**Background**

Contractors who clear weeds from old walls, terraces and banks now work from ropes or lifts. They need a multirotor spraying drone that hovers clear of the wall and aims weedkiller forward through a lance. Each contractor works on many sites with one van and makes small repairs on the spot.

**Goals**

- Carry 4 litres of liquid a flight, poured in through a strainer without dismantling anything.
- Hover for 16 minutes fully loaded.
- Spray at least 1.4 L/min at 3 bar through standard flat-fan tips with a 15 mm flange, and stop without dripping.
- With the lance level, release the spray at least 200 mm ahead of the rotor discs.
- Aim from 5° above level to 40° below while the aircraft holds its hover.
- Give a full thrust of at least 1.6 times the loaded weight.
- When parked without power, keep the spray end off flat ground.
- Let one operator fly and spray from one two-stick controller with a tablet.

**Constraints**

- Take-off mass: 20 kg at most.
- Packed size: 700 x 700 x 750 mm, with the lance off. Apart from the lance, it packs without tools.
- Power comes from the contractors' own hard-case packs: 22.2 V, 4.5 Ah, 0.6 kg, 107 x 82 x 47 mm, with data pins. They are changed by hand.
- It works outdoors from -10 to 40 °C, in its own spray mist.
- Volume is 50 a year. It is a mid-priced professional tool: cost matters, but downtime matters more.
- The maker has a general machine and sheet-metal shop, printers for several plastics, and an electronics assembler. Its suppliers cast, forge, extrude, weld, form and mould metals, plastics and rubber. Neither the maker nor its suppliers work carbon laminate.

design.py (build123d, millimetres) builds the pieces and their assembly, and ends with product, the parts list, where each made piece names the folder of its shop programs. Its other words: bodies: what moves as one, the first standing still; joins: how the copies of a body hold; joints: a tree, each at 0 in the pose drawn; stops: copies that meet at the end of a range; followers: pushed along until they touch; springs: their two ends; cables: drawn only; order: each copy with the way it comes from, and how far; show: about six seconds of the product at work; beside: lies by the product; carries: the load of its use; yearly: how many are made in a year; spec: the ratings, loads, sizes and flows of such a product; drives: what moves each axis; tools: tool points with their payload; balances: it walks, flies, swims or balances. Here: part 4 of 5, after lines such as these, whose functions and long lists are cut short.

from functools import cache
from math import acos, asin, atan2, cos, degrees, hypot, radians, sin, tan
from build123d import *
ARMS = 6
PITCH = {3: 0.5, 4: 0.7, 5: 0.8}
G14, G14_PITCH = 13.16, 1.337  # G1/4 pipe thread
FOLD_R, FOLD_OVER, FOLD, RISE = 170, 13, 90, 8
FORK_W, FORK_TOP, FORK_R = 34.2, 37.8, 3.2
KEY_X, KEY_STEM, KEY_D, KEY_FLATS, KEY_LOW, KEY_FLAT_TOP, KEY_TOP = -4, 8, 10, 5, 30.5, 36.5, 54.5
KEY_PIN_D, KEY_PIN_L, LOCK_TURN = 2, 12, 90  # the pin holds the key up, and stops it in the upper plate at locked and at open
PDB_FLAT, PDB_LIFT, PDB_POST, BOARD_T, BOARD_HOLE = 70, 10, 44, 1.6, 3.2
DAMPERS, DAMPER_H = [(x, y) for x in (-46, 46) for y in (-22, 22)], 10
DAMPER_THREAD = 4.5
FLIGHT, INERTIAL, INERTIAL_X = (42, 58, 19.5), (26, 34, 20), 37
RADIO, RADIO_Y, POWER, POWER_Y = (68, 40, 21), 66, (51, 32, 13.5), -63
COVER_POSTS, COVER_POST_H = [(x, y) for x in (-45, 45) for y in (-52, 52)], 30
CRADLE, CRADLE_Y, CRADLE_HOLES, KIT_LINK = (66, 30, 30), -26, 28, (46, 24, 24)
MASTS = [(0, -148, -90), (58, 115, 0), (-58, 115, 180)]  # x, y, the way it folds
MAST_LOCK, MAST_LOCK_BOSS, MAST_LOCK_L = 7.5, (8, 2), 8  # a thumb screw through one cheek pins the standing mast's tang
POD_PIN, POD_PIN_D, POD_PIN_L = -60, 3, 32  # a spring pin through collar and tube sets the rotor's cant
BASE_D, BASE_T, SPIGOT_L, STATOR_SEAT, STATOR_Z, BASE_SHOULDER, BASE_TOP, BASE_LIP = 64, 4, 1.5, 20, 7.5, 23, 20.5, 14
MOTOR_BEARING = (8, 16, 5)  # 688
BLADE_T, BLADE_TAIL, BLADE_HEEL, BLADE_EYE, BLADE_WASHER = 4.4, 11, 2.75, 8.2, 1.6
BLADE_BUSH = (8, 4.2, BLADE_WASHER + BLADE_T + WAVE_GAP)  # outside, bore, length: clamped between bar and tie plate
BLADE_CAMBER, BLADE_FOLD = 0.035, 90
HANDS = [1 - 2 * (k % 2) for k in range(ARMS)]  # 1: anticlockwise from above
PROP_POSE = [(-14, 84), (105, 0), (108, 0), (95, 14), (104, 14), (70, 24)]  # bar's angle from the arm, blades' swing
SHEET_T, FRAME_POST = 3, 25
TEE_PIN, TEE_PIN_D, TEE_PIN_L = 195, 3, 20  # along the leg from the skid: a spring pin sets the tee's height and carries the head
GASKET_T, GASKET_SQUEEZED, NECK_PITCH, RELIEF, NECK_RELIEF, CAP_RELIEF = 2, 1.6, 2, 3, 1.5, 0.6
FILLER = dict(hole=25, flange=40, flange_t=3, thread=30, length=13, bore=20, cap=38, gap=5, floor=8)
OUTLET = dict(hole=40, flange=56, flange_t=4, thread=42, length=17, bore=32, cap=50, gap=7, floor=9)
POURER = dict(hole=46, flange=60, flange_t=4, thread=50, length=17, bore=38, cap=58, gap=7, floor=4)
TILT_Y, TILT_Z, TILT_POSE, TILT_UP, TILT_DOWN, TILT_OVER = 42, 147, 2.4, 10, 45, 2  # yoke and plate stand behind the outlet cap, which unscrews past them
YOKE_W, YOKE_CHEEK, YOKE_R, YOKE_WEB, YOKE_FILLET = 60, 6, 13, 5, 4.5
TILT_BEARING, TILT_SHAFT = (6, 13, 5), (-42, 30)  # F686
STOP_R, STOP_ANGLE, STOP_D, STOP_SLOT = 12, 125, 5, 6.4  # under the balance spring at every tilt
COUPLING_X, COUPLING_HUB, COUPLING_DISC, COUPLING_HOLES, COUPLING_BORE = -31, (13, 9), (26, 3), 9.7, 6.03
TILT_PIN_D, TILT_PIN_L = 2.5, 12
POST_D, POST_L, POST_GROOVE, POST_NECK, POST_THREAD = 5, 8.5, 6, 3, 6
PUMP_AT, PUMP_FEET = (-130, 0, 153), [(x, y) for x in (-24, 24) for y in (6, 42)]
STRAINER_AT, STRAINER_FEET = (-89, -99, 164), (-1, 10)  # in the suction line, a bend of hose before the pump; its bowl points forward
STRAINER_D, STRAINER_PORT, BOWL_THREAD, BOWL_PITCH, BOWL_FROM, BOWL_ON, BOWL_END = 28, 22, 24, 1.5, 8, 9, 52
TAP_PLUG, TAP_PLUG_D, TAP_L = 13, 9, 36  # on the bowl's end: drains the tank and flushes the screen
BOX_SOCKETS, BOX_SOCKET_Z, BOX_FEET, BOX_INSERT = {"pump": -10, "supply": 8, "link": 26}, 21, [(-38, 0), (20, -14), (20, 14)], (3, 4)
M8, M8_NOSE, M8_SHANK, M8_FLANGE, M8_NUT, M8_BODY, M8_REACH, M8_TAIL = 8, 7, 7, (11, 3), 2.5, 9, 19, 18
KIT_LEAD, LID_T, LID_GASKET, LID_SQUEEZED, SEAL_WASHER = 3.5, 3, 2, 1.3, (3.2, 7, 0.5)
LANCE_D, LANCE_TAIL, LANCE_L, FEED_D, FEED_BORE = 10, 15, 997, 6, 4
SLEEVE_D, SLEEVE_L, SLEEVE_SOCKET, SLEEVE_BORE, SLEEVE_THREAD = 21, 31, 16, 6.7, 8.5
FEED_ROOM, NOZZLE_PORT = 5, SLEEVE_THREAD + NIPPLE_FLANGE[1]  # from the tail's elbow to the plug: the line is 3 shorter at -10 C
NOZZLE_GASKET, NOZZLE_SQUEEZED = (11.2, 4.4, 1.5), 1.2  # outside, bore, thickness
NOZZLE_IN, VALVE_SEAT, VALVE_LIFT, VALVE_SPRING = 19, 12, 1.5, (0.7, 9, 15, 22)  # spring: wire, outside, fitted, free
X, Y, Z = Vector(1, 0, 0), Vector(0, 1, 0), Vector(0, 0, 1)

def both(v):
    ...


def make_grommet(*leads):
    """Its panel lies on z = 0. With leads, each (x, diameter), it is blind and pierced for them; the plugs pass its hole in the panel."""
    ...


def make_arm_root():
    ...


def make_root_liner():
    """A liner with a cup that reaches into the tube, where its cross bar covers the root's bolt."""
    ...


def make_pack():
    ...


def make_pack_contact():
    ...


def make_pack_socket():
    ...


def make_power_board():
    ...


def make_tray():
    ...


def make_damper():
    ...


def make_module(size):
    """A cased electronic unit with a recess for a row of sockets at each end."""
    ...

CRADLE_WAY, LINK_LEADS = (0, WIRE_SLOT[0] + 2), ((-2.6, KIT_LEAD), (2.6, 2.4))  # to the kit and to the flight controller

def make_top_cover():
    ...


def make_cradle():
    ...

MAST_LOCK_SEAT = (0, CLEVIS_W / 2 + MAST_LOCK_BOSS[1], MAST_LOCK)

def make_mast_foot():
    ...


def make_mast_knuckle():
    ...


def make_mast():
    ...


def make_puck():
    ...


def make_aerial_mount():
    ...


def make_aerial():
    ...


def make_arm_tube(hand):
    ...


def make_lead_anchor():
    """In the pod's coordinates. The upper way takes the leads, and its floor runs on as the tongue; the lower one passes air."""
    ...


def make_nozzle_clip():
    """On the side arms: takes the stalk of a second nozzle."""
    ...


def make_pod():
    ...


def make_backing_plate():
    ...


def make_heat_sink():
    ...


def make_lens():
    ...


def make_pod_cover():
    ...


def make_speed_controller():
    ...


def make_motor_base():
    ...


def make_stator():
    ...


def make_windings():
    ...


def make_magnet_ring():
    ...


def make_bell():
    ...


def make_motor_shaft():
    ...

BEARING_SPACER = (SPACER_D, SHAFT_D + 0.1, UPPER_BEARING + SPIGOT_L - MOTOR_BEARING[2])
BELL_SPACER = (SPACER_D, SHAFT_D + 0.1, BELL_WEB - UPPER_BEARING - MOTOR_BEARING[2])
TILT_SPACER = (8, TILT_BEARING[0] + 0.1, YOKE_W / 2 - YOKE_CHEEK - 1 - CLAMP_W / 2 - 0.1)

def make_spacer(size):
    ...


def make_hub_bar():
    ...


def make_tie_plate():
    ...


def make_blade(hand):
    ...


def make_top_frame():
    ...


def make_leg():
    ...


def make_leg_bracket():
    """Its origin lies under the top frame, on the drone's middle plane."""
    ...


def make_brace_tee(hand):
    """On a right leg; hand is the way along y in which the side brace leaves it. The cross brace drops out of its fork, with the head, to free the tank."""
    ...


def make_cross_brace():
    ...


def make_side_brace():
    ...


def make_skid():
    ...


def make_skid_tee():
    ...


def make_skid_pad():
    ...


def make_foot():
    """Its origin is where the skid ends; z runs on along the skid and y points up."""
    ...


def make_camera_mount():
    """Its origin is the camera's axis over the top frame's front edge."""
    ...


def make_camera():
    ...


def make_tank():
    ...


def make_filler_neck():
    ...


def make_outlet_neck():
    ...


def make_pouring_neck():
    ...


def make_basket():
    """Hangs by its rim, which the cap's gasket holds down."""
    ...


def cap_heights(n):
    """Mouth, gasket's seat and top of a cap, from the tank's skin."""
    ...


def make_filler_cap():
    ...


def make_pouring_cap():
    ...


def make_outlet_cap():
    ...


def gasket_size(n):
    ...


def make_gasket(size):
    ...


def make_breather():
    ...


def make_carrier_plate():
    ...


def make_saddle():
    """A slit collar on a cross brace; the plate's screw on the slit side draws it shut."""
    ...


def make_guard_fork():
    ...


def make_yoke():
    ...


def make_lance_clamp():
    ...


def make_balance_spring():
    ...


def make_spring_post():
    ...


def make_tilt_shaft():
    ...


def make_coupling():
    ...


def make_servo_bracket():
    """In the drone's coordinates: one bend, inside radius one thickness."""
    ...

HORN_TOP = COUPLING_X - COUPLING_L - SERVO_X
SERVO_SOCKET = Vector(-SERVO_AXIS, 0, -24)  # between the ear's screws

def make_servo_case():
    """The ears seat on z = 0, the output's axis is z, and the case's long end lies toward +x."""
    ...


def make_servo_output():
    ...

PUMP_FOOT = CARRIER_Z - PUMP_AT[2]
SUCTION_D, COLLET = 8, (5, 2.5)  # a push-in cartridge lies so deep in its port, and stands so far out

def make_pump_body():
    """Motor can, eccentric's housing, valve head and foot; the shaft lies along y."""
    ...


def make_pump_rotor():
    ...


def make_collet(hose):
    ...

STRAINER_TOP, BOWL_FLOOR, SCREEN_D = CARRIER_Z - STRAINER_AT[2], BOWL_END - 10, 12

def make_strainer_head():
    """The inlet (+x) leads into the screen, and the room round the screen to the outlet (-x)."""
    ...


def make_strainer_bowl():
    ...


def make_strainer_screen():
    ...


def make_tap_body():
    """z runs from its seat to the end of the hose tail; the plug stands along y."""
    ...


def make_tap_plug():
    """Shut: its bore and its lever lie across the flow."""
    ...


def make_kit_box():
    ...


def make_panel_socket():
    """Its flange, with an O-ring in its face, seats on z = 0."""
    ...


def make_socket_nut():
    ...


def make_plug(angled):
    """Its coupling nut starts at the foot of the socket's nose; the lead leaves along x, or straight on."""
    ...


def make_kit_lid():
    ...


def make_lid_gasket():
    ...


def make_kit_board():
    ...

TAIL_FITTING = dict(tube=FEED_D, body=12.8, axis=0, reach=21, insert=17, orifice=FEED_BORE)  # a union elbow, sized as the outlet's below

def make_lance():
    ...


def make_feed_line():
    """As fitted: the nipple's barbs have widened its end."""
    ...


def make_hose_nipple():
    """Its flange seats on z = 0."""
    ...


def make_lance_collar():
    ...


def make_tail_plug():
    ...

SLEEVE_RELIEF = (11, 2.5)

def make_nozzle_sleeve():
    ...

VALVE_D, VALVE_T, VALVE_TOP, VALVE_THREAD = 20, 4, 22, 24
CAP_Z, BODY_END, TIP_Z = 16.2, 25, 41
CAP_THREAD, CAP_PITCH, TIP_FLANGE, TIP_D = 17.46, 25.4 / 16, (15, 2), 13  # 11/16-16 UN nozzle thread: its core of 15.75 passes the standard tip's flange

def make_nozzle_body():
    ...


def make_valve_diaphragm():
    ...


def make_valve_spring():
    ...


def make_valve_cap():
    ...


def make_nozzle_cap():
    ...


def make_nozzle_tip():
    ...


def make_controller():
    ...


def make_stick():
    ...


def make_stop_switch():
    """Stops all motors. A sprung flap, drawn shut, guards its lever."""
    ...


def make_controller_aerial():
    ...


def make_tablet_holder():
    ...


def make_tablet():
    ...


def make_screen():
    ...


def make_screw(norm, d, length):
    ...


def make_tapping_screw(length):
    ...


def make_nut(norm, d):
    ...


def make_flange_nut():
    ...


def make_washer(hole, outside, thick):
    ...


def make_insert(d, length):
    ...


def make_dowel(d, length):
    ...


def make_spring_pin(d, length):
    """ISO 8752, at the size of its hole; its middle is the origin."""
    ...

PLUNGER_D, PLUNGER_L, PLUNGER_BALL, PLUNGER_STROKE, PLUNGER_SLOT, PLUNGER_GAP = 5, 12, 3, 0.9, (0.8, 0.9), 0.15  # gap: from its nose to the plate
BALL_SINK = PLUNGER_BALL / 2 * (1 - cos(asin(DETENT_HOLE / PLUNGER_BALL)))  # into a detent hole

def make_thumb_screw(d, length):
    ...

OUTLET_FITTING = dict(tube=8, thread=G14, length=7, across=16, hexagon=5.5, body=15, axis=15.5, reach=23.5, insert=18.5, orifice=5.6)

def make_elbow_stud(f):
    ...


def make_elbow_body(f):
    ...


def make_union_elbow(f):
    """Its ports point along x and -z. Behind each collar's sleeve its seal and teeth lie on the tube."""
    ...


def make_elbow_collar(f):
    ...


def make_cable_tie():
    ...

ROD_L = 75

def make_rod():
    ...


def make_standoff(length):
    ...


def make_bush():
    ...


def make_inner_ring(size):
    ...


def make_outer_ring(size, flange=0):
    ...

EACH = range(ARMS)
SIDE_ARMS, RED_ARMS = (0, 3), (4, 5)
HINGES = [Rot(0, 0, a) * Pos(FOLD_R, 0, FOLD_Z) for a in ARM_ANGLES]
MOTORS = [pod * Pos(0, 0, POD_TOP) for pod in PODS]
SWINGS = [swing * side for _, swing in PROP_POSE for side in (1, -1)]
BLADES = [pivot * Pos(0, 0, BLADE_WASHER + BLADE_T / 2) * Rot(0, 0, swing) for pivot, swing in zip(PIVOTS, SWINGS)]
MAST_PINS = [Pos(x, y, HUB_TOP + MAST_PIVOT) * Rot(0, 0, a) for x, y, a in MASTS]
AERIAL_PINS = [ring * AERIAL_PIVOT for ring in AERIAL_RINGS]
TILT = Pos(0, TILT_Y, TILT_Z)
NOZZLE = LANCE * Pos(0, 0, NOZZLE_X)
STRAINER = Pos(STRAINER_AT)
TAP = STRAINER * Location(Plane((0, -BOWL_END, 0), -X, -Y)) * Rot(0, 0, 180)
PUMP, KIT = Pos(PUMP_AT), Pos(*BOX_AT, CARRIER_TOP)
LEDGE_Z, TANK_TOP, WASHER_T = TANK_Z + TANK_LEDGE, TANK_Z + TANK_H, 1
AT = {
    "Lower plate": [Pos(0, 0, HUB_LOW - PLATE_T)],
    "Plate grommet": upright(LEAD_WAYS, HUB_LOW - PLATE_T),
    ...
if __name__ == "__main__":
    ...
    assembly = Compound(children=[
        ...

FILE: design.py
        *[place * make_tapping_screw(9.5) for place in AT["Upper bay screw"]],  # Upper bay screw
        *[place * make_pack() for place in AT["Battery pack"]],  # Battery pack
        *[place * make_pack_socket() for place in AT["Pack socket"]],  # Pack socket
        *[place * make_pack_contact() for place in AT["Pack contact"]],  # Pack contact
        *[place * make_power_board() for place in AT["Power board"]],  # Power board
        *[place * make_standoff(PDB_LIFT) for place in AT["Board standoff"]],  # Board standoff
        *[place * make_screw("ISO7380", 3, 6) for place in AT["Lower board screw"]],  # Lower board screw
        *[place * make_screw("ISO7380", 3, 6) for place in AT["Upper board screw"]],  # Upper board screw
        *[place * make_damper() for place in AT["Damper"]],  # Damper
        *[place * make_screw("ISO7380", 3, 6) for place in AT["Lower damper screw"]],  # Lower damper screw
        *[place * make_screw("ISO7380", 3, 5) for place in AT["Upper damper screw"]],  # Upper damper screw
        *[place * make_tray() for place in AT["Avionics tray"]],  # Avionics tray

        *[place * make_module(FLIGHT) for place in AT["Flight controller"]],  # Flight controller
        *[place * make_module(INERTIAL) for place in AT["Inertial unit"]],  # Inertial unit
        *[place * make_module(RADIO) for place in AT["Link radio"]],  # Link radio
        *[place * make_module(POWER) for place in AT["Power module"]],  # Power module
        *[place * make_standoff(COVER_POST_H) for place in AT["Cover standoff"]],  # Cover standoff
        *[place * make_screw("ISO7380", 3, 8) for place in AT["Cover standoff screw"]],  # Cover standoff screw
        *[place * make_top_cover() for place in AT["Top cover"]],  # Top cover
        *[place * make_grommet(*LINK_LEADS) for place in AT["Cover grommet"]],  # Cover grommet
        *[place * make_screw("ISO7380", 3, 8) for place in AT["Cover screw"]],  # Cover screw
        *[place * make_cradle() for place in AT["Radio cradle"]],  # Radio cradle
        *[place * make_tapping_screw(9.5) for place in AT["Cradle screw"]],  # Cradle screw
        *[place * make_module(KIT_LINK) for place in AT["Kit interface"]],  # Kit interface
        *[place * make_mast_foot() for place in AT["Mast foot"]],  # Mast foot
        *[place * make_tapping_screw(9.5) for place in AT["Mast foot screw"]],  # Mast foot screw
        *[place * make_insert(3, 4) for place in AT["Mast insert"]],  # Mast insert
        *[place * make_thumb_screw(3, MAST_LOCK_L) for place in AT["Mast thumb screw"]],  # Mast thumb screw
        *[place * make_mast_knuckle() for place in AT["Mast knuckle"]],  # Mast knuckle
        *[place * make_mast() for place in AT["Mast"]],  # Mast
        *[place * make_puck() for place in AT["Satellite puck"]],  # Satellite puck
        *[place * make_washer(3.2, 7, 0.5) for place in AT["Knuckle wave spring"]],  # Knuckle wave spring
        *[place * make_screw("ISO4762", 3, 20) for place in AT["Knuckle bolt"]],  # Knuckle bolt
        *[place * make_nut("ISO10511", 3) for place in AT["Knuckle nut"]],  # Knuckle nut
        *[place * make_aerial_mount() for place in AT["Aerial mount"]],  # Aerial mount
        *[place * make_aerial() for place in AT["Link aerial"]],  # Link aerial
        *[place * make_nozzle_clip() for place in AT["Nozzle clip"]],  # Nozzle clip
        *[place * make_insert(3, 4) for place in AT["Clip insert"]],  # Clip insert
        *[place * make_screw("ISO4762", 3, 12) for place in AT["Clip screw"]],  # Clip screw
        *[place * make_arm_root() for place in AT["Arm root"]],  # Arm root
        *[place * make_bush() for place in AT["Hinge bush"]],  # Hinge bush
        *[place * make_root_liner() for place in AT["Root liner"]],  # Root liner
        *[place * make_lead_anchor() for place in AT["Lead anchor"]],  # Lead anchor
        *[place * make_cable_tie() for place in AT["Cable tie"]],  # Cable tie
        *[place * make_arm_tube(1) for place in AT["Anticlockwise arm tube"]],  # Anticlockwise arm tube
        *[place * make_arm_tube(-1) for place in AT["Clockwise arm tube"]],  # Clockwise arm tube
        *[place * make_screw("ISO4762", 3, 40) for place in AT["Root bolt"]],  # Root bolt
        *[place * make_nut("ISO10511", 3) for place in AT["Root nut"]],  # Root nut
        *[place * make_pod() for place in AT["Black pod"]],  # Black pod
        *[place * make_pod() for place in AT["Red pod"]],  # Red pod
        *[place * make_pod_cover() for place in AT["Black pod cover"]],  # Black pod cover
        *[place * make_pod_cover() for place in AT["Red pod cover"]],  # Red pod cover
        *[place * make_lens() for place in AT["Pod lens"]],  # Pod lens
        *[place * make_spring_pin(POD_PIN_D, POD_PIN_L) for place in AT["Pod pin"]],  # Pod pin
        *[place * make_nut("ISO10511", 3) for place in AT["Pod clamp nut"]],  # Pod clamp nut
        *[place * make_screw("ISO4762", 3, 14) for place in AT["Pod clamp screw"]],  # Pod clamp screw
        *[place * make_speed_controller() for place in AT["Speed controller"]],  # Speed controller
        *[place * make_heat_sink() for place in AT["Heat sink"]],  # Heat sink
        *[place * make_tapping_screw(16) for place in AT["Pod cover screw"]],  # Pod cover screw
        *[place * make_backing_plate() for place in AT["Motor backing plate"]],  # Motor backing plate
        *[place * make_screw("ISO7380", 3, 10) for place in AT["Motor screw, thread lock"]],  # Motor screw, thread lock
        *[place * make_motor_base() for place in AT["Motor base"]],  # Motor base
        *[place * make_stator() for place in AT["Motor stator"]],  # Motor stator
        *[place * make_windings() for place in AT["Motor windings"]],  # Motor windings
        *[place * make_outer_ring(MOTOR_BEARING) for place in AT["Motor bearing outer ring"]],  # Motor bearing outer ring
        *[place * make_inner_ring(MOTOR_BEARING) for place in AT["Motor bearing inner ring"]],  # Motor bearing inner ring
        *[place * make_spacer(BEARING_SPACER) for place in AT["Bearing spacer"]],  # Bearing spacer
        *[place * make_spacer(BELL_SPACER) for place in AT["Bell spacer"]],  # Bell spacer
        *[place * make_bell() for place in AT["Motor bell"]],  # Motor bell
        *[place * make_magnet_ring() for place in AT["Magnet ring"]],  # Magnet ring
        *[place * make_motor_shaft() for place in AT["Motor shaft"]],  # Motor shaft
        *[place * make_screw("ISO7380", 5, 8) for place in AT["Shaft screw, thread lock"]],  # Shaft screw, thread lock
        *[place * make_hub_bar() for place in AT["Hub bar"]],  # Hub bar
        *[place * make_screw("ISO4762", 3, 10) for place in AT["Hub screw, thread lock"]],  # Hub screw, thread lock
        *[place * make_spacer(BLADE_BUSH) for place in AT["Blade bush"]],  # Blade bush
        *[place * make_washer(8.4, 16, BLADE_WASHER) for place in AT["Blade washer"]],  # Blade washer
        *[place * make_blade(1) for place in AT["Anticlockwise blade"]],  # Anticlockwise blade
        *[place * make_blade(-1) for place in AT["Clockwise blade"]],  # Clockwise blade
        *[place * make_washer(8.4, 14, 0.5) for place in AT["Blade wave spring"]],  # Blade wave spring
        *[place * make_tie_plate() for place in AT["Tie plate"]],  # Tie plate
        *[place * make_screw("ISO7380", 4, 14) for place in AT["Blade screw, thread lock"]],  # Blade screw, thread lock
        *[place * make_top_frame() for place in AT["Top frame"]],  # Top frame
        *[place * make_standoff(FRAME_POST) for place in AT["Frame standoff"]],  # Frame standoff
        *[place * make_screw("ISO7380", 3, 8) for place in AT["Lower frame screw"]],  # Lower frame screw
        *[place * make_screw("ISO7380", 3, 8) for place in AT["Upper frame screw"]],  # Upper frame screw
        *[place * make_leg_bracket() for place in AT["Leg bracket"]],  # Leg bracket
        *[place * make_insert(4, 6) for place in AT["Bracket insert"]],  # Bracket insert
        *[place * make_screw("ISO7380", 4, 10) for place in AT["Bracket screw"]],  # Bracket screw
        *[place * make_leg() for place in AT["Leg"]],  # Leg
        *[place * make_screw("ISO7380", 3, 30) for place in AT["Leg top bolt"]],  # Leg top bolt
        *[place * make_nut("ISO10511", 3) for place in AT["Leg top nut"]],  # Leg top nut
        *[place * make_screw("ISO7380", 3, 25) for place in AT["Leg foot bolt"]],  # Leg foot bolt
        *[place * make_nut("ISO10511", 3) for place in AT["Leg foot nut"]],  # Leg foot nut
        *[place * make_brace_tee(1) for place in AT["Right-hand brace tee"]],  # Right-hand brace tee
        *[place * make_brace_tee(-1) for place in AT["Left-hand brace tee"]],  # Left-hand brace tee
        *[place * make_spring_pin(TEE_PIN_D, TEE_PIN_L) for place in AT["Tee pin"]],  # Tee pin
        *[place * make_cross_brace() for place in AT["Cross brace"]],  # Cross brace
        *[place * make_screw("ISO7380", 3, 22) for place in AT["Brace bolt"]],  # Brace bolt
        *[place * make_nut("ISO10511", 3) for place in AT["Brace nut"]],  # Brace nut
        *[place * make_side_brace() for place in AT["Side brace"]],  # Side brace
        *[place * make_skid_tee() for place in AT["Skid tee"]],  # Skid tee
        *[place * make_skid() for place in AT["Skid"]],  # Skid
        *[place * make_skid_pad() for place in AT["Skid pad"]],  # Skid pad
        *[place * make_foot() for place in AT["Foot"]],  # Foot
        *[place * make_camera_mount() for place in AT["Camera mount"]],  # Camera mount
        *[place * make_camera() for place in AT["Aiming camera"]],  # Aiming camera
        *[place * make_screw("ISO7380", 3, 6) for place in AT["Camera screw"]],  # Camera screw
        *[place * make_tank() for place in AT["Tank"]],  # Tank
        *[place * make_rod() for place in AT["Hanger rod"]],  # Hanger rod
        *[place * make_nut("ISO4032", 4) for place in AT["Hanger top nut"]],  # Hanger top nut
        *[place * make_nut("ISO4032", 4) for place in AT["Hanger lock nut"]],  # Hanger lock nut
        *[place * make_flange_nut() for place in AT["Hanger flange nut"]],  # Hanger flange nut
        *[place * make_washer(4.3, 12, WASHER_T) for place in AT["Hanger washer"]],  # Hanger washer
        *[place * make_nut("ISO10511", 4) for place in AT["Hanger bottom nut"]],  # Hanger bottom nut
        *[place * make_filler_neck() for place in AT["Filler neck"]],  # Filler neck
        *[place * make_gasket(gasket_size(FILLER)) for place in AT["Filler gasket"]],  # Filler gasket
        *[place * make_filler_cap() for place in AT["Filler cap"]],  # Filler cap
        *[place * make_pouring_neck() for place in AT["Pouring neck"]],  # Pouring neck
        *[place * make_basket() for place in AT["Pouring basket"]],  # Pouring basket
        *[place * make_gasket(gasket_size(POURER)) for place in AT["Pouring gasket"]],  # Pouring gasket
        *[place * make_pouring_cap() for place in AT["Pouring cap"]],  # Pouring cap
        *[place * make_outlet_neck() for place in AT["Outlet neck"]],  # Outlet neck
        *[place * make_gasket(gasket_size(OUTLET)) for place in AT["Outlet gasket"]],  # Outlet gasket
        *[place * make_outlet_cap() for place in AT["Outlet cap"]],  # Outlet cap
        *[place * make_elbow_stud(OUTLET_FITTING) for place in AT["Outlet elbow stud"]],  # Outlet elbow stud
        *[place * make_elbow_body(OUTLET_FITTING) for place in AT["Outlet elbow body"]],  # Outlet elbow body
        *[place * make_elbow_collar(OUTLET_FITTING) for place in AT["Outlet elbow collar"]],  # Outlet elbow collar
        *[place * make_breather() for place in AT["Breather"]],  # Breather
        *[place * make_carrier_plate() for place in AT["Carrier plate"]],  # Carrier plate
        *[place * make_saddle() for place in AT["Saddle"]],  # Saddle
        *[place * make_insert(3, 4) for place in AT["Saddle insert"]],  # Saddle insert
        *[place * make_screw("ISO7380", 3, 12) for place in AT["Saddle screw"]],  # Saddle screw
        *[place * make_guard_fork() for place in AT["Guard fork"]],  # Guard fork
        *[place * make_yoke() for place in AT["Yoke"]],  # Yoke
        *[place * make_screw("ISO7380", 3, 8) for place in AT["Yoke screw"]],  # Yoke screw
        *[place * make_dowel(STOP_D, YOKE_W) for place in AT["Stop pin"]],  # Stop pin
        *[place * make_outer_ring(TILT_BEARING, 15) for place in AT["Tilt bearing outer ring"]],  # Tilt bearing outer ring
        *[place * make_inner_ring(TILT_BEARING) for place in AT["Tilt bearing inner ring"]],  # Tilt bearing inner ring
        *[place * make_spacer(TILT_SPACER) for place in AT["Tilt spacer"]],  # Tilt spacer
        *[place * make_tilt_shaft() for place in AT["Tilt shaft"]],  # Tilt shaft
        *[place * make_lance_clamp() for place in AT["Lance clamp"]],  # Lance clamp
        *[place * make_spring_pin(TILT_PIN_D, TILT_PIN_L) for place in AT["Tilt pin"]],  # Tilt pin
        *[place * make_screw("ISO4762", 3, 20) for place in AT["Lance clamp screw"]],  # Lance clamp screw
        *[place * make_spring_post() for place in AT["Spring post"]],  # Spring post
        *[place * make_balance_spring() for place in AT["Balance spring"]],  # Balance spring
        *[place * make_coupling() for place in AT["Coupling"]],  # Coupling
        *[place * make_screw("ISO4762", 3, 6) for place in AT["Coupling screw"]],  # Coupling screw
        *[place * make_servo_bracket() for place in AT["Servo bracket"]],  # Servo bracket
        *[place * make_screw("ISO7380", 3, 6) for place in AT["Servo bracket screw"]],  # Servo bracket screw
        *[place * make_servo_case() for place in AT["Servo case"]],  # Servo case
        *[place * make_servo_output() for place in AT["Servo output"]],  # Servo output
        *[place * make_screw("ISO4762", 3, 8) for place in AT["Servo screw"]],  # Servo screw
        *[place * make_pump_body() for place in AT["Pump body"]],  # Pump body
        *[place * make_pump_rotor() for place in AT["Pump rotor"]],  # Pump rotor
        *[place * make_collet(FEED_D) for place in AT["Pump outlet collet"]],  # Pump outlet collet
        *[place * make_collet(SUCTION_D) for place in AT["Suction collet"]],  # Suction collet
        *[place * make_screw("ISO7380", 3, 8) for place in AT["Pump screw"]],  # Pump screw
        *[place * make_strainer_head() for place in AT["Strainer head"]],  # Strainer head
        *[place * make_strainer_screen() for place in AT["Strainer screen"]],  # Strainer screen
        *[place * make_strainer_bowl() for place in AT["Strainer bowl"]],  # Strainer bowl
        *[place * make_screw("ISO7380", 3, 8) for place in AT["Strainer screw"]],  # Strainer screw
        *[place * make_tap_body() for place in AT["Drain tap body"]],  # Drain tap body
        *[place * make_tap_plug() for place in AT["Drain tap plug"]],  # Drain tap plug
        *[place * make_kit_box() for place in AT["Kit box"]],  # Kit box
        *[place * make_insert(*BOX_INSERT) for place in AT["Box insert"]],  # Box insert
        *[place * make_screw("ISO7380", 3, 6) for place in AT["Box foot screw"]],  # Box foot screw
        *[place * make_panel_socket() for place in AT["Pump socket"]],  # Pump socket
        *[place * make_panel_socket() for place in AT["Supply socket"]],  # Supply socket
        *[place * make_panel_socket() for place in AT["Link socket"]],  # Link socket
        *[place * make_socket_nut() for place in AT["Socket nut"]],  # Socket nut
        *[place * make_plug(True) for place in AT["Pump plug"]],  # Pump plug
        *[place * make_plug(True) for place in AT["Supply plug"]],  # Supply plug
        *[place * make_plug(True) for place in AT["Link plug"]],  # Link plug
        *[place * make_plug(False) for place in AT["Servo plug"]],  # Servo plug
        *[place * make_grommet((0, KIT_LEAD)) for place in AT["Box grommet"]],  # Box grommet
        *[place * make_kit_board() for place in AT["Kit board"]],  # Kit board
        *[place * make_lid_gasket() for place in AT["Lid gasket"]],  # Lid gasket
        *[place * make_kit_lid() for place in AT["Kit box lid"]],  # Kit box lid
        *[place * make_washer(*SEAL_WASHER) for place in AT["Sealing washer"]],  # Sealing washer
        *[place * make_screw("ISO4762", 3, 30) for place in AT["Kit box screw"]],  # Kit box screw
        *[place * make_lance() for place in AT["Lance"]],  # Lance
        *[place * make_feed_line() for place in AT["Feed line"]],  # Feed line
        *[place * make_hose_nipple() for place in AT["Hose nipple"]],  # Hose nipple
        *[place * make_tail_plug() for place in AT["Tail plug"]],  # Tail plug
        *[place * make_union_elbow(TAIL_FITTING) for place in AT["Tail elbow body"]],  # Tail elbow body
        *[place * make_elbow_collar(TAIL_FITTING) for place in AT["Tail elbow collar"]],  # Tail elbow collar
        *[place * make_lance_collar() for place in AT["Lance collar"]],  # Lance collar
        *[place * make_nozzle_sleeve() for place in AT["Nozzle sleeve"]],  # Nozzle sleeve
        *[place * make_spacer(NOZZLE_GASKET) for place in AT["Nozzle gasket"]],  # Nozzle gasket
        *[place * make_nozzle_body() for place in AT["Nozzle body"]],  # Nozzle body
        *[place * make_valve_diaphragm() for place in AT["Valve diaphragm"]],  # Valve diaphragm
        *[place * make_valve_spring() for place in AT["Valve spring"]],  # Valve spring
        *[place * make_valve_cap() for place in AT["Valve cap"]],  # Valve cap
        *[place * make_nozzle_cap() for place in AT["Nozzle cap"]],  # Nozzle cap
        *[place * make_nozzle_tip() for place in AT["Nozzle tip"]],  # Nozzle tip
        *[place * make_controller() for place in AT["Hand controller"]],  # Hand controller
        *[place * make_stick() for place in AT["Control stick"]],  # Control stick
        *[place * make_stop_switch() for place in AT["Stop switch"]],  # Stop switch
        *[place * make_controller_aerial() for place in AT["Controller aerial"]],  # Controller aerial
        *[place * make_tablet_holder() for place in AT["Tablet holder"]],  # Tablet holder
        *[place * make_tablet() for place in AT["Tablet"]],  # Tablet
        *[place * make_screen() for place in AT["Tablet screen"]],  # Tablet screen
    ])


# ======== Product ========

ALU, HARD_ALU, SHEET, STAINLESS = "aluminium 6061-T6", "aluminium 7075-T6", "aluminium 5052-H32", "stainless steel 303"
HARDENING_STAINLESS, SPRING_STAINLESS, TPU, FOAM = "stainless steel 420", "stainless steel 304", "TPU", "foam"
NYLON, FILLED_NYLON, ACETAL, HDPE, LAMINATE, EPDM = "PA12", "PA6-GF30", "acetal (POM)", "HDPE", "phenolic laminate", "rubber EPDM"
BLACK, RED, CREAM, TANK_WHITE = "black plastic", "#b3242f plastic", "#d8cfb4 plastic", "#dcdcd6 plastic"
BLACK_ANODISED, PALE = "black anodised", "#c4c0b0 anodised"
MOTOR_NAME = "frameless brushless outrunner motor 6010, stator 24 slots and rotor 28 magnets, 130 KV, 44.4 V 25 A, sensorless"
TILT_BEARING_NAME = "flanged ball bearing F686, 6 x 13 x 5, stainless, sealed"
SOCKET_NAME = "blade connector, board mounted, two poles of 80 A and four signal pins"
SERVO_NAME = "sealed digital servo 65 x 30 x 48, 7.4 V 4 A, 5.9 N m, steel gears 280:1, potentiometer, disc horn, 3-pole M8 socket"
PUMP_NAME = "diaphragm pump with suppressed DC motor and inner bypass at 4 bar, 24 V 36 W, 1.7 L/min, 3 bar, ports for 8 and 6 mm push-in cartridges, on rubber feet"
STRAINER_NAME = "line strainer, 50 mesh, two ports for 8 mm push-in cartridges, sealed screw bowl with G1/4 flush port, 10 bar"
TAP_NAME = "plug tap G1/4 with 8 mm hose tail, polypropylene, sealed thread, 6 bar"
OUTLET_NAME = "push-in elbow G1/4, 8 mm tube, swivelling, 10 bar"
PLUNGER_NAME = "ball plunger M5 x 12, slot, steel, 6 to 12 N"
NOZZLE_NAME = "spray nozzle body, G1/4 inlet and 11/16-16 UN outlet, with anti-drip diaphragm valve, 10 bar"
TAIL_NAME = "push-in union elbow, 6 mm tube, 10 bar"
REMOTE_NAME = "two-stick hand controller 2.4 GHz with guarded motor-stop switch and tablet holder"
TABLET_NAME = "rugged 8 inch tablet"


def thread(outside, d, pitch, start, end):
    return [{"male": outside, "d": d, "pitch": pitch, "from": tuple(Vector(start)), "to": tuple(Vector(end))}]


def female(d, at, way, depth):
    return thread(False, d, PITCH[d], at, Vector(at) + way * depth)


def male(d, length, pitch=None):
    return thread(True, d, pitch or PITCH[d], (0, 0, 0), (0, 0, -length))


def neck_thread(n, outside):
    start, end = (n["flange_t"] + RELIEF, n["length"]) if outside else (n["gap"], cap_heights(n)[1] - RELIEF)
    return thread(outside, n["thread"], NECK_PITCH, Z * start, Z * end)


def valve_thread(outside):
    return thread(outside, VALVE_THREAD, 1.5, Y * 10, Y * VALVE_TOP)


def cap_thread(outside):
    return thread(outside, CAP_THREAD, CAP_PITCH, Z * CAP_Z, Z * BODY_END)


def bowl_thread(outside):
    return thread(outside, BOWL_THREAD, BOWL_PITCH, Y * -BOWL_FROM, Y * -(BOWL_FROM + BOWL_ON + (not outside)))


def made(folder, material, finish, threads=None):
    return {"folder": folder, "material": material, "finish": finish, **({"threads": threads} if threads else {})}


def unit(name, material, finish, grams, threads=None):
    return {"bought": name, "material": material, "finish": finish, "grams": grams, **({"threads": threads} if threads else {})}


def standard(name):
    return {"bought": name, "material": "stainless steel", "finish": "blackened steel"}


def screw(norm, d, length):
    return standard(f"{norm} M{d}x{length}")


def spring_pin(d, length, kilonewtons, grams):
    return {**unit(f"slotted spring pin ISO 8752 {d:g} x {length}, heavy duty, {kilonewtons} kN", "spring steel", "oiled spring steel", grams), "flexible": True}


def grommet(kind):
    return {**unit(f"rubber grommet, {kind}, for a 16 mm hole, 16 x 12, 2 mm panel", EPDM, "black rubber", 1.3), "flexible": True}


def panel_socket(kind):
    return unit(f"M8 panel connector with O-ring and flying leads, {kind}, IP67", "brass", "black paint", 6,
                thread(True, M8, 0.5, (0, 0, 0), Z * -M8_SHANK) + thread(True, M8, 1, Z * M8_FLANGE[1], Z * (M8_FLANGE[1] + M8_NOSE)))


def cable_plug(kind):
    return unit(f"M8 cable connector, {kind}, IP67", "PA66", BLACK, 7, thread(False, M8, 1, Z * 0.5, Z * M8_NOSE))


def standoff(length, grams):
    deep = min(8, length / 2)
    return unit(f"hexagon standoff M3 x {length}, female-female, aluminium", "aluminium", BLACK_ANODISED, grams,
                female(3, (0, 0, 0), Z, deep) + female(3, Z * length, -Z, deep))


PIECES = {
    "Lower plate": made("lower_plate", HARD_ALU, BLACK_ANODISED),
    "Plate grommet": grommet("open"),
    "Fold buffer": made("fold_buffer", TPU, "black rubber"),
    "Upper plate": made("upper_plate", HARD_ALU, BLACK_ANODISED),
    "Hatch": made("hatch", LAMINATE, BLACK),
    "Hatch screw": screw("ISO7380", 3, 6),
    "Hinge block": made("hinge_block", ALU, BLACK_ANODISED),
    "Lower block screw": screw("ISO7380", 3, 8),
    "Upper block screw": screw("ISO7380", 3, 8),
    "Block liner": made("block_liner", NYLON, BLACK),
    "Hinge pin": made("hinge_pin", HARDENING_STAINLESS, "stainless steel"),
    "Pin clip": standard("DIN6799 4"),
    "Lock key": made("lock_key", STAINLESS, "stainless steel"),
    "Key pin": {"bought": f"ISO2338 {KEY_PIN_D}x{KEY_PIN_L}"},
    "Lock knob": made("lock_knob", NYLON, RED),
    "Knob insert": {"bought": "INSERT M5x6"},
    "Ball plunger body": unit(PLUNGER_NAME, "mild steel", "blackened steel", 1.4, male(PLUNGER_D, PLUNGER_L)),
    "Ball plunger ball": unit(PLUNGER_NAME, "hardened steel", "hardened steel", 0.11),
    "Knob screw": screw("ISO7380", 3, 8),
    "Battery bay": made("battery_bay", FILLED_NYLON, BLACK),
    "Pack pad": made("pack_pad", FOAM, "black rubber"),
    "Lower bay screw": standard("TAPPING 2.9x9.5"),
    "Upper bay screw": standard("TAPPING 2.9x9.5"),
    "Battery pack": unit("smart battery in a hard case, lithium, 22.2 V 4.5 Ah, with protection board, switch, thermistor and isolated CAN port", "PC-ABS", "#23262b plastic", 595),
    "Pack socket": unit(SOCKET_NAME, "PBT", BLACK, 4.4),
    "Pack contact": unit(SOCKET_NAME, "brass", "brass", 1.3),
    "Power board": made("power_board", "FR4", "green"),
    "Board standoff": standoff(PDB_LIFT, 0.6),
    "Lower board screw": screw("ISO7380", 3, 6),
    "Upper board screw": screw("ISO7380", 3, 6),
    "Damper": unit("silicone damping mount 10 x 10, M3 female at both ends", "silicone", "grey rubber", 1.8, female(3, (0, 0, 0), Z, DAMPER_THREAD) + female(3, (0, 0, DAMPER_H), -Z, DAMPER_THREAD)),
    "Lower damper screw": screw("ISO7380", 3, 6),
    "Upper damper screw": screw("ISO7380", 3, 5),
    "Avionics tray": made("tray", SHEET, BLACK_ANODISED),
    "Flight controller": unit("flight controller with inertial unit, barometer, CAN bus and serial payload port, 9 V 5 W", "aluminium", "grey anodised", 66),
    "Inertial unit": unit("inertial measuring unit, CAN bus", "aluminium", "grey anodised", 40),
    "Link radio": unit("2.4 GHz control and video radio, 12 V 8 W", "aluminium", "grey anodised", 70),
    "Power module": unit("power module, 52 V in, 9 V and 12 V out, 3 A, fused", "aluminium", "grey anodised", 45),
    "Cover standoff": standoff(COVER_POST_H, 1.9),
    "Cover standoff screw": screw("ISO7380", 3, 8),
    "Top cover": made("top_cover", NYLON, BLACK),
    "Cover grommet": grommet("blind, pierced twice"),
    "Cover screw": screw("ISO7380", 3, 8),
    "Radio cradle": made("cradle", NYLON, CREAM),
    "Cradle screw": standard("TAPPING 2.9x9.5"),
    "Kit interface": unit("isolated serial interface in a case, two UART ports, 5 V 0.5 W", "ABS", "#44505e plastic", 24),
    "Mast foot": made("mast_foot", NYLON, BLACK),
    "Mast foot screw": standard("TAPPING 2.9x9.5"),
    "Mast insert": {"bought": "INSERT M3x4"},
    "Mast thumb screw": unit("knurled thumb screw DIN 464 M3 x 8, stainless", "stainless steel", "blackened steel", 3.6, male(3, MAST_LOCK_L)),
    "Mast knuckle": made("mast_knuckle", NYLON, BLACK),
    "Mast": made("mast", ALU, BLACK_ANODISED),
    "Satellite puck": unit("satellite receiver with compass, 58 mm puck, CAN bus", "PC", BLACK, 45),
    "Knuckle wave spring": unit("wave spring washer 7 x 3.2 x 0.2, free height 1.2, 90 N", "stainless spring steel 301", "stainless steel", 0.05),
    "Knuckle bolt": screw("ISO4762", 3, 20),
    "Knuckle nut": standard("ISO10511 M3"),
    "Aerial mount": made("aerial_mount", NYLON, BLACK),
    "Link aerial": unit("2.4 GHz dipole aerial in a folding sheath", "ABS", BLACK, 14),
    "Nozzle clip": made("nozzle_clip", NYLON, BLACK),
    "Clip insert": {"bought": "INSERT M3x4"},
    "Clip screw": screw("ISO4762", 3, 12),
    "Arm root": made("arm_root", ALU, BLACK_ANODISED),
    "Hinge bush": unit("flanged composite bush 6 x 8 x 8, flange 12", "mild steel strip with sintered bronze and PTFE lining", "tin-plated steel", 1.8),
    "Root liner": made("root_liner", NYLON, BLACK),
    "Lead anchor": made("lead_anchor", NYLON, BLACK),
    "Cable tie": {**unit("cable tie 2.5 x 100, nylon, 80 N", "pa66", BLACK, 0.3), "flexible": True},
    "Anticlockwise arm tube": made("anticlockwise_arm_tube", ALU, BLACK_ANODISED),
    "Clockwise arm tube": made("clockwise_arm_tube", ALU, BLACK_ANODISED),
    "Root bolt": screw("ISO4762", 3, 40),
    "Root nut": standard("ISO10511 M3"),
    "Black pod": made("pod", FILLED_NYLON, BLACK),
    "Red pod": made("pod", FILLED_NYLON, RED),
    "Black pod cover": made("pod_cover", NYLON, BLACK),
    "Red pod cover": made("pod_cover", NYLON, RED),
    "Pod lens": made("lens", "resin", "#c9c9c2 plastic"),
    "Pod pin": spring_pin(POD_PIN_D, POD_PIN_L, 6.32, 1.07),
    "Pod clamp nut": standard("ISO10511 M3"),
    "Pod clamp screw": screw("ISO4762", 3, 14),
    "Speed controller": made("speed_controller", "FR4", "green"),
    "Heat sink": unit("finned heat sink 30 x 9 x 3, aluminium, on insulating thermal tape", "aluminium", BLACK_ANODISED, 1.3),
    "Pod cover screw": standard("TAPPING 2.9x16"),
    "Motor backing plate": made("backing_plate", HARD_ALU, BLACK_ANODISED),
    "Motor screw, thread lock": screw("ISO7380", 3, 10),
    "Motor base": made("motor_base", ALU, BLACK_ANODISED),
    "Motor stator": unit(MOTOR_NAME, "laminated silicon steel", "steel", 72),
    "Motor windings": unit(MOTOR_NAME, "copper", "copper", 42),
    "Motor bearing outer ring": {"bought": "BEARING 688"},
    "Motor bearing inner ring": {"bought": "BEARING 688"},
    "Bearing spacer": made("bearing_spacer", ALU, "aluminium"),
    "Bell spacer": made("bell_spacer", ALU, "aluminium"),
    "Motor bell": made("bell", ALU, BLACK_ANODISED),
    "Magnet ring": unit(MOTOR_NAME, "steel ring with neodymium magnets", "nickel", 33),
    "Motor shaft": made("motor_shaft", STAINLESS, "stainless steel"),
    "Shaft screw, thread lock": screw("ISO7380", 5, 8),
    "Hub bar": made("hub_bar", HARD_ALU, BLACK_ANODISED),
    "Hub screw, thread lock": screw("ISO4762", 3, 10),
    "Blade bush": made("blade_bush", STAINLESS, "stainless steel"),
    "Blade washer": {"bought": "NYLON M8", "finish": BLACK},
    "Anticlockwise blade": made("anticlockwise_blade", FILLED_NYLON, "#2c3036 plastic"),
    "Clockwise blade": made("clockwise_blade", FILLED_NYLON, "#2c3036 plastic"),
    "Blade wave spring": unit("wave spring washer 14 x 8.4 x 0.25, free height 1.5, 45 N", "stainless spring steel 301", "stainless steel", 0.2),
    "Tie plate": made("tie_plate", HARD_ALU, BLACK_ANODISED),
    "Blade screw, thread lock": screw("ISO7380", 4, 14),
    "Top frame": made("top_frame", ALU, BLACK_ANODISED),
    "Frame standoff": standoff(FRAME_POST, 1.6),
    "Lower frame screw": screw("ISO7380", 3, 8),
    "Upper frame screw": screw("ISO7380", 3, 8),
    "Leg bracket": made("leg_bracket", NYLON, BLACK),
    "Bracket insert": {"bought": "INSERT M4x6"},
    "Bracket screw": screw("ISO7380", 4, 10),
    "Leg": made("leg", ALU, BLACK_ANODISED),
    "Leg top bolt": screw("ISO7380", 3, 30),
    "Leg top nut": standard("ISO10511 M3"),
    "Leg foot bolt": screw("ISO7380", 3, 25),
    "Leg foot nut": standard("ISO10511 M3"),
    "Right-hand brace tee": made("right_brace_tee", NYLON, BLACK),
    "Left-hand brace tee": made("left_brace_tee", NYLON, BLACK),
    "Tee pin": {**unit(f"slotted spring pin ISO 8752 {TEE_PIN_D} x {TEE_PIN_L}, stainless", "stainless spring steel 301", "stainless steel", 0.67), "flexible": True},
    "Cross brace": made("cross_brace", ALU, BLACK_ANODISED),
    "Brace bolt": screw("ISO7380", 3, 22),
    "Brace nut": standard("ISO10511 M3"),
    "Side brace": made("side_brace", ALU, BLACK_ANODISED),
    "Skid tee": made("skid_tee", NYLON, BLACK),
    "Skid": made("skid", HARD_ALU, BLACK_ANODISED),
    "Skid pad": made("skid_pad", NYLON, BLACK),
    "Foot": made("foot", EPDM, "black rubber"),
    "Camera mount": made("camera_mount", NYLON, CREAM),
    "Aiming camera": unit("bullet camera 12 mm, 5 V 0.6 W", "aluminium", BLACK_ANODISED, 6),
    "Camera screw": screw("ISO7380", 3, 6),
    "Tank": made("tank", HDPE, TANK_WHITE),
    "Hanger rod": {"bought": f"ROD M4x{ROD_L}", "finish": "stainless steel"},
    "Hanger top nut": standard("ISO4032 M4"),
    "Hanger lock nut": standard("ISO4032 M4"),
    "Hanger flange nut": unit("flange nut M4, smooth, class 8, zinc plated", "steel, class 8", "zinc steel", 1.46, female(4, (0, 0, 0), Z, 4.6)),
    "Hanger washer": unit("large washer M4, ISO 7093, stainless", "stainless steel", "stainless steel", 0.8),
    "Hanger bottom nut": standard("ISO10511 M4"),
    "Filler neck": made("filler_neck", HDPE, TANK_WHITE, neck_thread(FILLER, True)),
    "Filler gasket": made("filler_gasket", EPDM, "black rubber"),
    "Filler cap": made("filler_cap", ACETAL, BLACK, neck_thread(FILLER, False)),
    "Pouring neck": made("pouring_neck", HDPE, TANK_WHITE, neck_thread(POURER, True)),
    "Pouring basket": unit("tank filler basket 38 x 60, 30 mesh", "PP", "white plastic", 7),
    "Pouring gasket": made("pouring_gasket", EPDM, "black rubber"),
    "Pouring cap": made("pouring_cap", ACETAL, TANK_WHITE, neck_thread(POURER, False)),
    "Outlet neck": made("outlet_neck", HDPE, TANK_WHITE, neck_thread(OUTLET, True)),
    "Outlet gasket": made("outlet_gasket", EPDM, "black rubber"),
    "Outlet cap": made("outlet_cap", ACETAL, TANK_WHITE, neck_thread(OUTLET, False)),
    "Outlet elbow stud": unit(OUTLET_NAME, "brass", "nickel", 15.6, male(G14, OUTLET_FITTING["length"], G14_PITCH)),
    "Outlet elbow body": unit(OUTLET_NAME, "pbt", CREAM, 5.6),
    "Outlet elbow collar": unit(OUTLET_NAME, "pom", "blue plastic", 0.42),
    "Breather": unit("tank breather with spout, snap-in, 10 mm", "PP", "white plastic", 8),
    "Carrier plate": made("carrier_plate", ALU, BLACK_ANODISED),
    "Saddle": made("saddle", NYLON, BLACK),
    "Saddle insert": {"bought": "INSERT M3x4"},
    "Saddle screw": screw("ISO7380", 3, 12),
    "Guard fork": made("guard_fork", NYLON, BLACK),
    "Yoke": made("yoke", ALU, PALE),
    "Yoke screw": screw("ISO7380", 3, 8),
    "Stop pin": unit("dowel pin 5 m6 x 60, ISO 8734 C1, hardened stainless", "stainless steel 420, hardened", "stainless steel", 9.1),
    "Tilt bearing outer ring": unit(TILT_BEARING_NAME, "stainless steel", "stainless steel", 2.2),
    "Tilt bearing inner ring": unit(TILT_BEARING_NAME, "stainless steel", "stainless steel", 0.8),
    "Tilt spacer": made("tilt_spacer", ALU, "aluminium"),
    "Tilt shaft": made("tilt_shaft", HARDENING_STAINLESS, "stainless steel"),
    "Lance clamp": made("lance_clamp", ALU, PALE),
    "Tilt pin": spring_pin(TILT_PIN_D, TILT_PIN_L, 4.38, 0.274),
    "Lance clamp screw": screw("ISO4762", 3, 20),
    "Spring post": unit("grooved spring post M3 x 6, 5 x 8.5, stainless", "stainless steel", "stainless steel", 1.4, male(3, POST_THREAD)),
    "Balance spring": made("balance_spring", SPRING_STAINLESS, "stainless steel"),
    "Coupling": made("coupling", ALU, BLACK_ANODISED),
    "Coupling screw": screw("ISO4762", 3, 6),
    "Servo bracket": made("servo_bracket", SHEET, BLACK_ANODISED),
    "Servo bracket screw": screw("ISO7380", 3, 6),
    "Servo case": unit(SERVO_NAME, "aluminium and nylon", BLACK, 150, thread(True, M8, 1, SERVO_SOCKET, SERVO_SOCKET - X * M8_NOSE)),
    "Servo output": unit(SERVO_NAME, "aluminium", BLACK_ANODISED, 12, [t for y in both(COUPLING_HOLES) for t in female(3, (0, y, HORN_TOP), -Z, 4)]),
    "Servo screw": screw("ISO4762", 3, 8),
    "Pump body": unit(PUMP_NAME, "steel can, PA6-GF30 head", "black paint", 210, [t for x, y in PUMP_FEET for t in female(3, (x, y, PUMP_FOOT), -Z, 6)]),
    "Pump rotor": unit(PUMP_NAME, "steel and copper", "copper", 55),
    "Pump outlet collet": unit("push-in cartridge with O-ring for 6 mm tube, 10 bar", "acetal", "blue plastic", 0.4),
    "Suction collet": unit("push-in cartridge with O-ring for 8 mm tube, vacuum to 10 bar", "acetal", BLACK, 0.6),
    "Pump screw": screw("ISO7380", 3, 8),
    "Strainer head": unit(STRAINER_NAME, "PP", BLACK, 17, bowl_thread(True) + [t for y in STRAINER_FEET for t in female(3, (0, y, STRAINER_TOP), -Z, 6)]),
    "Strainer screen": unit(STRAINER_NAME, "PP", "blue plastic", 1.5),
    "Strainer bowl": unit(STRAINER_NAME, "PP", BLACK, 9, bowl_thread(False) + thread(False, G14, G14_PITCH, Y * -BOWL_END, Y * (8 - BOWL_END))),
    "Strainer screw": screw("ISO7380", 3, 8),
    "Drain tap body": unit(TAP_NAME, "PP", CREAM, 4, male(G14, 7, G14_PITCH)),
    "Drain tap plug": unit(TAP_NAME, "PP", CREAM, 1.2),
    "Kit box": made("kit_box", NYLON, BLACK),
    "Box insert": {"bought": "INSERT M3x4"},
    "Box foot screw": screw("ISO7380", 3, 6),
    "Pump socket": panel_socket("4 poles, D-coded"),
    "Supply socket": panel_socket("4 poles, A-coded"),
    "Link socket": panel_socket("5 poles, B-coded"),
    "Socket nut": unit("connector lock nut M8 x 0.5, 11 across", "brass", "nickel", 1.1, thread(False, M8, 0.5, (0, 0, 0), Z * M8_NUT)),
    "Pump plug": cable_plug("angled, 4 poles, D-coded"),
    "Supply plug": cable_plug("angled, 4 poles, A-coded"),
    "Link plug": cable_plug("angled, 5 poles, B-coded"),
    "Servo plug": cable_plug("straight, 3 poles"),
    "Box grommet": grommet("blind, pierced"),
    "Kit board": made("kit_board", "FR4", "green"),
    "Lid gasket": made("lid_gasket", FOAM, "black rubber"),
    "Kit box lid": made("kit_lid", NYLON, BLACK),
    "Sealing washer": {"bought": "NYLON M3", "finish": BLACK},
    "Kit box screw": screw("ISO4762", 3, 30),
    "Lance": made("lance", ALU, "#3c4452 anodised"),
    "Feed line": unit("nylon tube 6 x 4, 20 bar, cut to length", "PA12", "white plastic", 16),
    "Hose nipple": unit("flanged hose nipple for a G1/4 union, barbs for 6 x 4 tube, stainless, 16 bar", "stainless steel 316", "stainless steel", 2.2),
    "Tail plug": made("tail_plug", ALU, BLACK_ANODISED),
    "Tail elbow body": unit(TAIL_NAME, "pbt", BLACK, 5.5),
    "Tail elbow collar": unit(TAIL_NAME, "pom", "blue plastic", 0.26),
    "Lance collar": made("lance_collar", NYLON, BLACK),
    "Nozzle sleeve": made("nozzle_sleeve", ALU, BLACK_ANODISED, thread(True, G14, G14_PITCH, Z * (SLEEVE_L + SLEEVE_RELIEF[1]), Z * (SLEEVE_L + SLEEVE_THREAD))),
    "Nozzle gasket": made("nozzle_gasket", EPDM, "black rubber"),
    "Nozzle body": unit(NOZZLE_NAME, "PP", BLACK, 14, thread(False, G14, G14_PITCH, Z * -NOZZLE_IN, Z * (NOZZLE_PORT + 1 - NOZZLE_IN)) +
                        valve_thread(True) + cap_thread(True)),

    "Valve diaphragm": unit(NOZZLE_NAME, "rubber EPDM", "black rubber", 2),
    "Valve spring": unit(NOZZLE_NAME, "stainless steel 304", "stainless steel", 0.7),
    "Valve cap": unit(NOZZLE_NAME, "PP", BLACK, 10, valve_thread(False)),
    "Nozzle cap": unit("screw cap for a spray tip, 11/16-16 UN", "acetal", "white plastic", 7, cap_thread(False)),
    "Nozzle tip": unit("flat fan spray tip with 15 mm flange, 1.6 L/min at 3 bar", "acetal", "#9a9488 plastic", 4),
    "Hand controller": unit(REMOTE_NAME, "PC-ABS", "#34373a plastic", 690),
    "Control stick": unit(REMOTE_NAME, "aluminium", "grey anodised", 10),
    "Stop switch": unit(REMOTE_NAME, "PC-ABS", RED, 2),
    "Controller aerial": unit(REMOTE_NAME, "ABS", BLACK, 12),
    "Tablet holder": unit(REMOTE_NAME, "PC-ABS", BLACK, 76),
    "Tablet": unit(TABLET_NAME, "PC-ABS", BLACK, 360),
    "Tablet screen": unit(TABLET_NAME, "glass", "#8e9aa3 paint", 50),
}


def copies(name, k=0, of=1):
    """The names of a piece's copies, or of the k-th share of them."""
    count = len(AT[name]) // of
    return [f"{name}-{k * count + i + 1}" for i in range(count)]


def one(name, k=0):
    return f"{name}-{k + 1}"


def of_arm(k, *names):
    return [copy for name in names for copy in copies(name, k, ARMS)]


def pod(k, what="pod"):
    return one(f"Red {what}", k - RED_ARMS[0]) if k in RED_ARMS else one(f"Black {what}", k)


def arm_tube(k):
    return one("Anticlockwise arm tube" if HANDS[k] > 0 else "Clockwise arm tube", k // 2)


def blade(i):
    return one("Anticlockwise blade" if HANDS[i // 2] > 0 else "Clockwise blade", i // 4 * 2 + i % 2)


def point(frame, at=(0, 0, 0)):
    return [round(v, 3) for v in (frame * Pos(Vector(at))).position]


def way(frame, along=Z):
    return [round(v, 5) for v in (frame * Pos(Vector(along))).position - frame.position]


def place_of(copy):
    name, _, number = copy.rpartition("-")
    return AT[name][int(number) - 1]


def hinge(name, base, frame, along=Z, at=(0, 0, 0), **more):
    return {"name": name, "type": "hinge", "on": base, "moves": name, "at": point(frame, at), "axis": way(frame, along), **more}


# ---- Bodies, joints, stops and drives
bodies, joints, stops, followers, drives = {"airframe": ["Lower plate-1"]}, [], [], [], []
for k in EACH:
    arm, lock, ball, rotor = (f"{word} {k + 1}" for word in ("arm", "lock", "detent", "rotor"))
    blades = [f"blade {k + 1}{letter}" for letter in "ab"]
    bodies[arm] = [arm_tube(k), pod(k), pod(k, "pod cover")] + of_arm(
        k, "Arm root", "Hinge bush", "Root liner", "Lead anchor", "Cable tie", "Root bolt", "Root nut", "Pod lens", "Pod pin", "Pod clamp nut", "Pod clamp screw", "Speed controller", "Heat sink",
        "Pod cover screw", "Motor backing plate", "Motor screw, thread lock", "Motor base", "Motor stator", "Motor windings", "Motor bearing outer ring")
    bodies[lock] = of_arm(k, "Lock key", "Key pin", "Lock knob", "Knob insert", "Ball plunger body", "Knob screw")
    bodies[ball] = of_arm(k, "Ball plunger ball")
    bodies[rotor] = of_arm(k, "Motor bell", "Magnet ring", "Motor shaft", "Motor bearing inner ring", "Bearing spacer", "Bell spacer", "Shaft screw, thread lock",
                           "Hub bar", "Hub screw, thread lock", "Blade bush", "Blade washer", "Blade wave spring", "Tie plate", "Blade screw, thread lock")
    stowed = {lock: LOCK_TURN, rotor: 90 - PROP_POSE[k][0], blades[0]: BLADE_FOLD - SWINGS[2 * k], blades[1]: -BLADE_FOLD - SWINGS[2 * k + 1]}
    if k in SIDE_ARMS:
        i = SIDE_ARMS.index(k)
        bodies[arm] += [one(name, i) for name in ("Aerial mount", "Nozzle clip", "Clip insert", "Clip screw")]
        bodies[arm] += [one(name, len(MASTS) + i) for name in ("Knuckle wave spring", "Knuckle bolt", "Knuckle nut")]
        stowed[f"aerial {i + 1}"] = 90
    # Locked, the knob's wing lies along the arm; a quarter turn, from stop to stop and click to click, frees the arm
    joints += [hinge(arm, "airframe", HINGES[k], Y, range=[0, FOLD], after=stowed, holds_by=[one("Lock key", k), one("Arm root", k)]),
               hinge(lock, "airframe", HINGES[k], at=(KEY_X, 0, FORK_TOP), range=[0, LOCK_TURN], holds_by=[one("Ball plunger ball", k), "Upper plate-1"]),
               {"name": ball, "type": "slide", "on": lock, "moves": ball, "at": point(AT["Ball plunger ball"][k]), "axis": [0, 0, 1], "range": [0, round(BALL_SINK + PLUNGER_GAP, 2)]},
               hinge(rotor, arm, MOTORS[k], Z * HANDS[k], at=(0, 0, STATOR_Z))]
    stowed[rotor] *= HANDS[k]
    stops += [{"joint": arm, "at": end, "between": [one("Arm root", k), one(stop, k)]} for end, stop in ((0, "Hinge block"), (FOLD, "Fold buffer"))]
    stops += [{"joint": lock, "at": end, "between": [one("Key pin", k), "Upper plate-1"]} for end in (0, LOCK_TURN)]
    followers.append({"joint": ball, "between": [one("Ball plunger ball", k), "Upper plate-1"], "toward": -1})
    drives.append({"joint": rotor, "by": [one("Motor stator", k), one("Magnet ring", k)], "rated": 1.0, "peak": 1.8, "speed": 5770 * 6})  # speed: without load
    for i, name in enumerate(blades, 2 * k):
        bodies[name] = [blade(i)]
        ends = [side * BLADE_FOLD - SWINGS[i] for side in both(1)]
        joints.append(hinge(name, rotor, BLADES[i], range=ends, holds_by=[one("Blade wave spring", i), blade(i)]))
        stops += [{"joint": name, "at": end, "between": [blade(i), one("Hub screw, thread lock", i ^ 1)]} for end in ends]
for i, pin in enumerate(MAST_PINS + AERIAL_PINS):
    j = i - len(MASTS)
    name, base, moving, fixed = ((f"mast {i + 1}", "airframe", one("Mast knuckle", i), one("Mast foot", i)) if j < 0 else
                                 (f"aerial {j + 1}", f"arm {SIDE_ARMS[j] + 1}", one("Link aerial", j), one("Aerial mount", j)))
    bodies[name] = [moving] + [one("Mast", i), one("Satellite puck", i)] * (j < 0)
    unpinned = {}
    if j < 0:  # seven turns draw the thumb screw out of the tang
        pinned = f"mast screw {i + 1}"
        bodies[pinned], unpinned = [one("Mast thumb screw", i)], {"after": {pinned: 7 * 360}}
        joints.append(hinge(pinned, base, pin, Y, MAST_LOCK_SEAT, type="screw", pitch=PITCH[3], range=[0, 360 * MAST_LOCK_L / PITCH[3]], comes_out=True))
        stops.append({"joint": pinned, "at": 0, "between": [one("Mast thumb screw", i), fixed]})
    joints.append(hinge(name, base, pin, Y, range=[0, 90], holds_by=[one("Knuckle wave spring", i), moving], **unpinned))
    stops += [{"joint": name, "at": end, "between": [moving, fixed]} for end in (0, 90)]
TAIL_ELBOW, OUTLET_ELBOW = ["Tail elbow body", "Tail elbow collar"], ["Outlet elbow stud", "Outlet elbow body", "Outlet elbow collar"]
bodies["lance tilt"] = [copy for name in (
    "Lance clamp", "Tilt shaft", "Tilt spacer", "Tilt bearing inner ring", "Tilt pin", "Lance clamp screw", "Coupling", "Coupling screw", "Servo output", "Lance",
    "Feed line", "Hose nipple", "Tail plug", *TAIL_ELBOW, "Lance collar", "Nozzle sleeve", "Nozzle gasket", "Nozzle body", "Valve spring", "Valve cap", "Nozzle cap",
    "Nozzle tip") for copy in copies(name)] + ["Spring post-1"]
bodies["pump shaft"], bodies["valve"] = ["Pump rotor-1"], ["Valve diaphragm-1"]
joints += [hinge("lance tilt", "airframe", TILT, X, range=[-TILT_UP - TILT_POSE, TILT_DOWN - TILT_POSE]), hinge("pump shaft", "airframe", PUMP, Y),
           {"name": "valve", "type": "slide", "on": "lance tilt", "moves": "valve", "at": point(NOZZLE, Y * VALVE_SEAT), "axis": way(NOZZLE, Y),
            "range": [0, VALVE_LIFT], "holds_by": "load"}]
stops += [{"joint": "valve", "at": 0, "between": ["Valve diaphragm-1", "Nozzle body-1"]}, {"joint": "valve", "at": VALVE_LIFT, "between": ["Valve diaphragm-1", "Valve cap-1"]}]
bodies["strainer bowl"], bodies["drain tap"] = ["Strainer bowl-1", "Strainer screen-1", "Drain tap body-1"], ["Drain tap plug-1"]
joints += [hinge("strainer bowl", "airframe", STRAINER, -Y, type="screw", pitch=BOWL_PITCH, range=[0, 360 * BOWL_ON / BOWL_PITCH], comes_out=True),
           hinge("drain tap", "strainer bowl", TAP, -Y, Z * TAP_PLUG, range=[0, 90], holds_by=["Drain tap plug-1", "Drain tap body-1"])]
stops += [{"joint": "strainer bowl", "at": 0, "between": ["Strainer bowl-1", "Strainer head-1"]}]
stops += [{"joint": "drain tap", "at": end, "between": ["Drain tap plug-1", "Drain tap body-1"]} for end in (0, 90)]
drives += [{"joint": "lance tilt", "by": ["Servo case-1", "Servo output-1"], "rated": 2.0, "peak": 5.9, "speed": 60},
           {"joint": "pump shaft", "by": ["Pump body-1", "Pump rotor-1"], "rated": 0.07, "peak": 0.2, "speed": 3000 * 6}]

# Every screw in metal without a lock nut goes in with thread lock.
joins = []


def join(how, *pairs):
    joins.extend([a if "-" in a[-3:] else one(a), b if "-" in b[-3:] else one(b), how] for a, b in pairs)


for k in EACH:
    join("glue", (arm_tube(k), one("Arm root", k)), (one("Pod lens", k), pod(k)), (one("Motor stator", k), one("Motor base", k)),
         (one("Magnet ring", k), one("Motor bell", k)), (one("Block liner", k), one("Hinge block", k)), (one("Root liner", k), one("Arm root", k)),
         (one("Fold buffer", k), "Lower plate"), (one("Pack pad", k), one("Battery bay", k)), (one("Lead anchor", k), arm_tube(k)),
         *[(copy, one("Motor base", k)) for copy in of_arm(k, "Motor bearing outer ring")],
         *[(copy, one("Speed controller", k)) for copy in of_arm(k, "Heat sink")])
    join("clamp", (pod(k), arm_tube(k)))
    join("tie", (one("Cable tie", k), one("Lead anchor", k)))
    join("press", (one("Motor shaft", k), one("Motor bell", k)), (one("Key pin", k), one("Lock key", k)), (one("Knob insert", k), one("Lock knob", k)),
         (one("Pod pin", k), pod(k)), (one("Pod pin", k), arm_tube(k)),
         *[(copy, one(seat, k)) for name, seat in (("Hinge bush", "Arm root"), ("Motor bearing inner ring", "Motor shaft")) for copy in of_arm(k, name)])
    join("solder", *[(copy, "Power board") for copy in of_arm(k, "Pack socket", "Pack contact")])
    join("snap", (one("Battery pack", k), one("Battery bay", k)), (one("Pin clip", k), one("Hinge pin", k)))
for i, k in enumerate(SIDE_ARMS):
    join("glue", (one("Aerial mount", i), arm_tube(k)))
    join("clamp", (one("Nozzle clip", i), arm_tube(k)))
    join("press", (one("Clip insert", i), one("Nozzle clip", i)))
for i in range(len(MASTS)):
    join("glue", (one("Mast", i), one("Mast knuckle", i)), (one("Mast", i), one("Satellite puck", i)))
    join("press", (one("Mast insert", i), one("Mast foot", i)))
TEES = [one(f"{hand}-hand brace tee", side) for side in (0, 1) for hand in ("Right", "Left")]
BRACKET_INSERTS = [(4, 5), (6, 7), (2, 3), (0, 1)]
for i, tee in enumerate(TEES):
    join("glue", (tee, one("Leg", i)), (tee, one("Side brace", i // 2)), (one("Skid tee", i), one("Skid", i // 2)),
         (one("Skid tee", i), one("Leg", i)), (one("Leg bracket", i), one("Leg", i)))
    join("press", (one("Foot", i), one("Skid", i // 2)), (one("Tee pin", i), one("Leg", i)), *[(one("Bracket insert", j), one("Leg bracket", i)) for j in BRACKET_INSERTS[i]],
         *[(copy, one("Saddle", i)) for copy in copies("Saddle insert", i, 4)])
    join("clamp", (one("Saddle", i), one("Cross brace", i // 2)))
join("glue", ("Flight controller", "Avionics tray"), ("Inertial unit-1", "Avionics tray"), ("Inertial unit-2", "Avionics tray"), ("Link radio", "Hatch"),
     ("Power module", "Hatch"), ("Kit interface", "Radio cradle"))  # foam tape, from which they can be cut free
join("glue", ("Skid pad-1", "Skid-1"), ("Skid pad-2", "Skid-2"), ("Aiming camera", "Camera mount"),
     ("Guard fork", "Cross brace-1"), ("Lance collar", "Lance"), ("Nozzle sleeve", "Lance"), ("Tail plug", "Lance"),
     ("Stop pin", "Yoke"), *[(copy, "Yoke") for copy in copies("Tilt bearing outer ring")])
join("snap", ("Breather", "Tank"), ("Cover grommet", "Top cover"), *[(copy, "Lower plate") for copy in copies("Plate grommet")], ("Box grommet", "Kit box lid"))
join("weld", ("Filler neck", "Tank"), ("Pouring neck", "Tank"), ("Outlet neck", "Tank"))  # spin welds
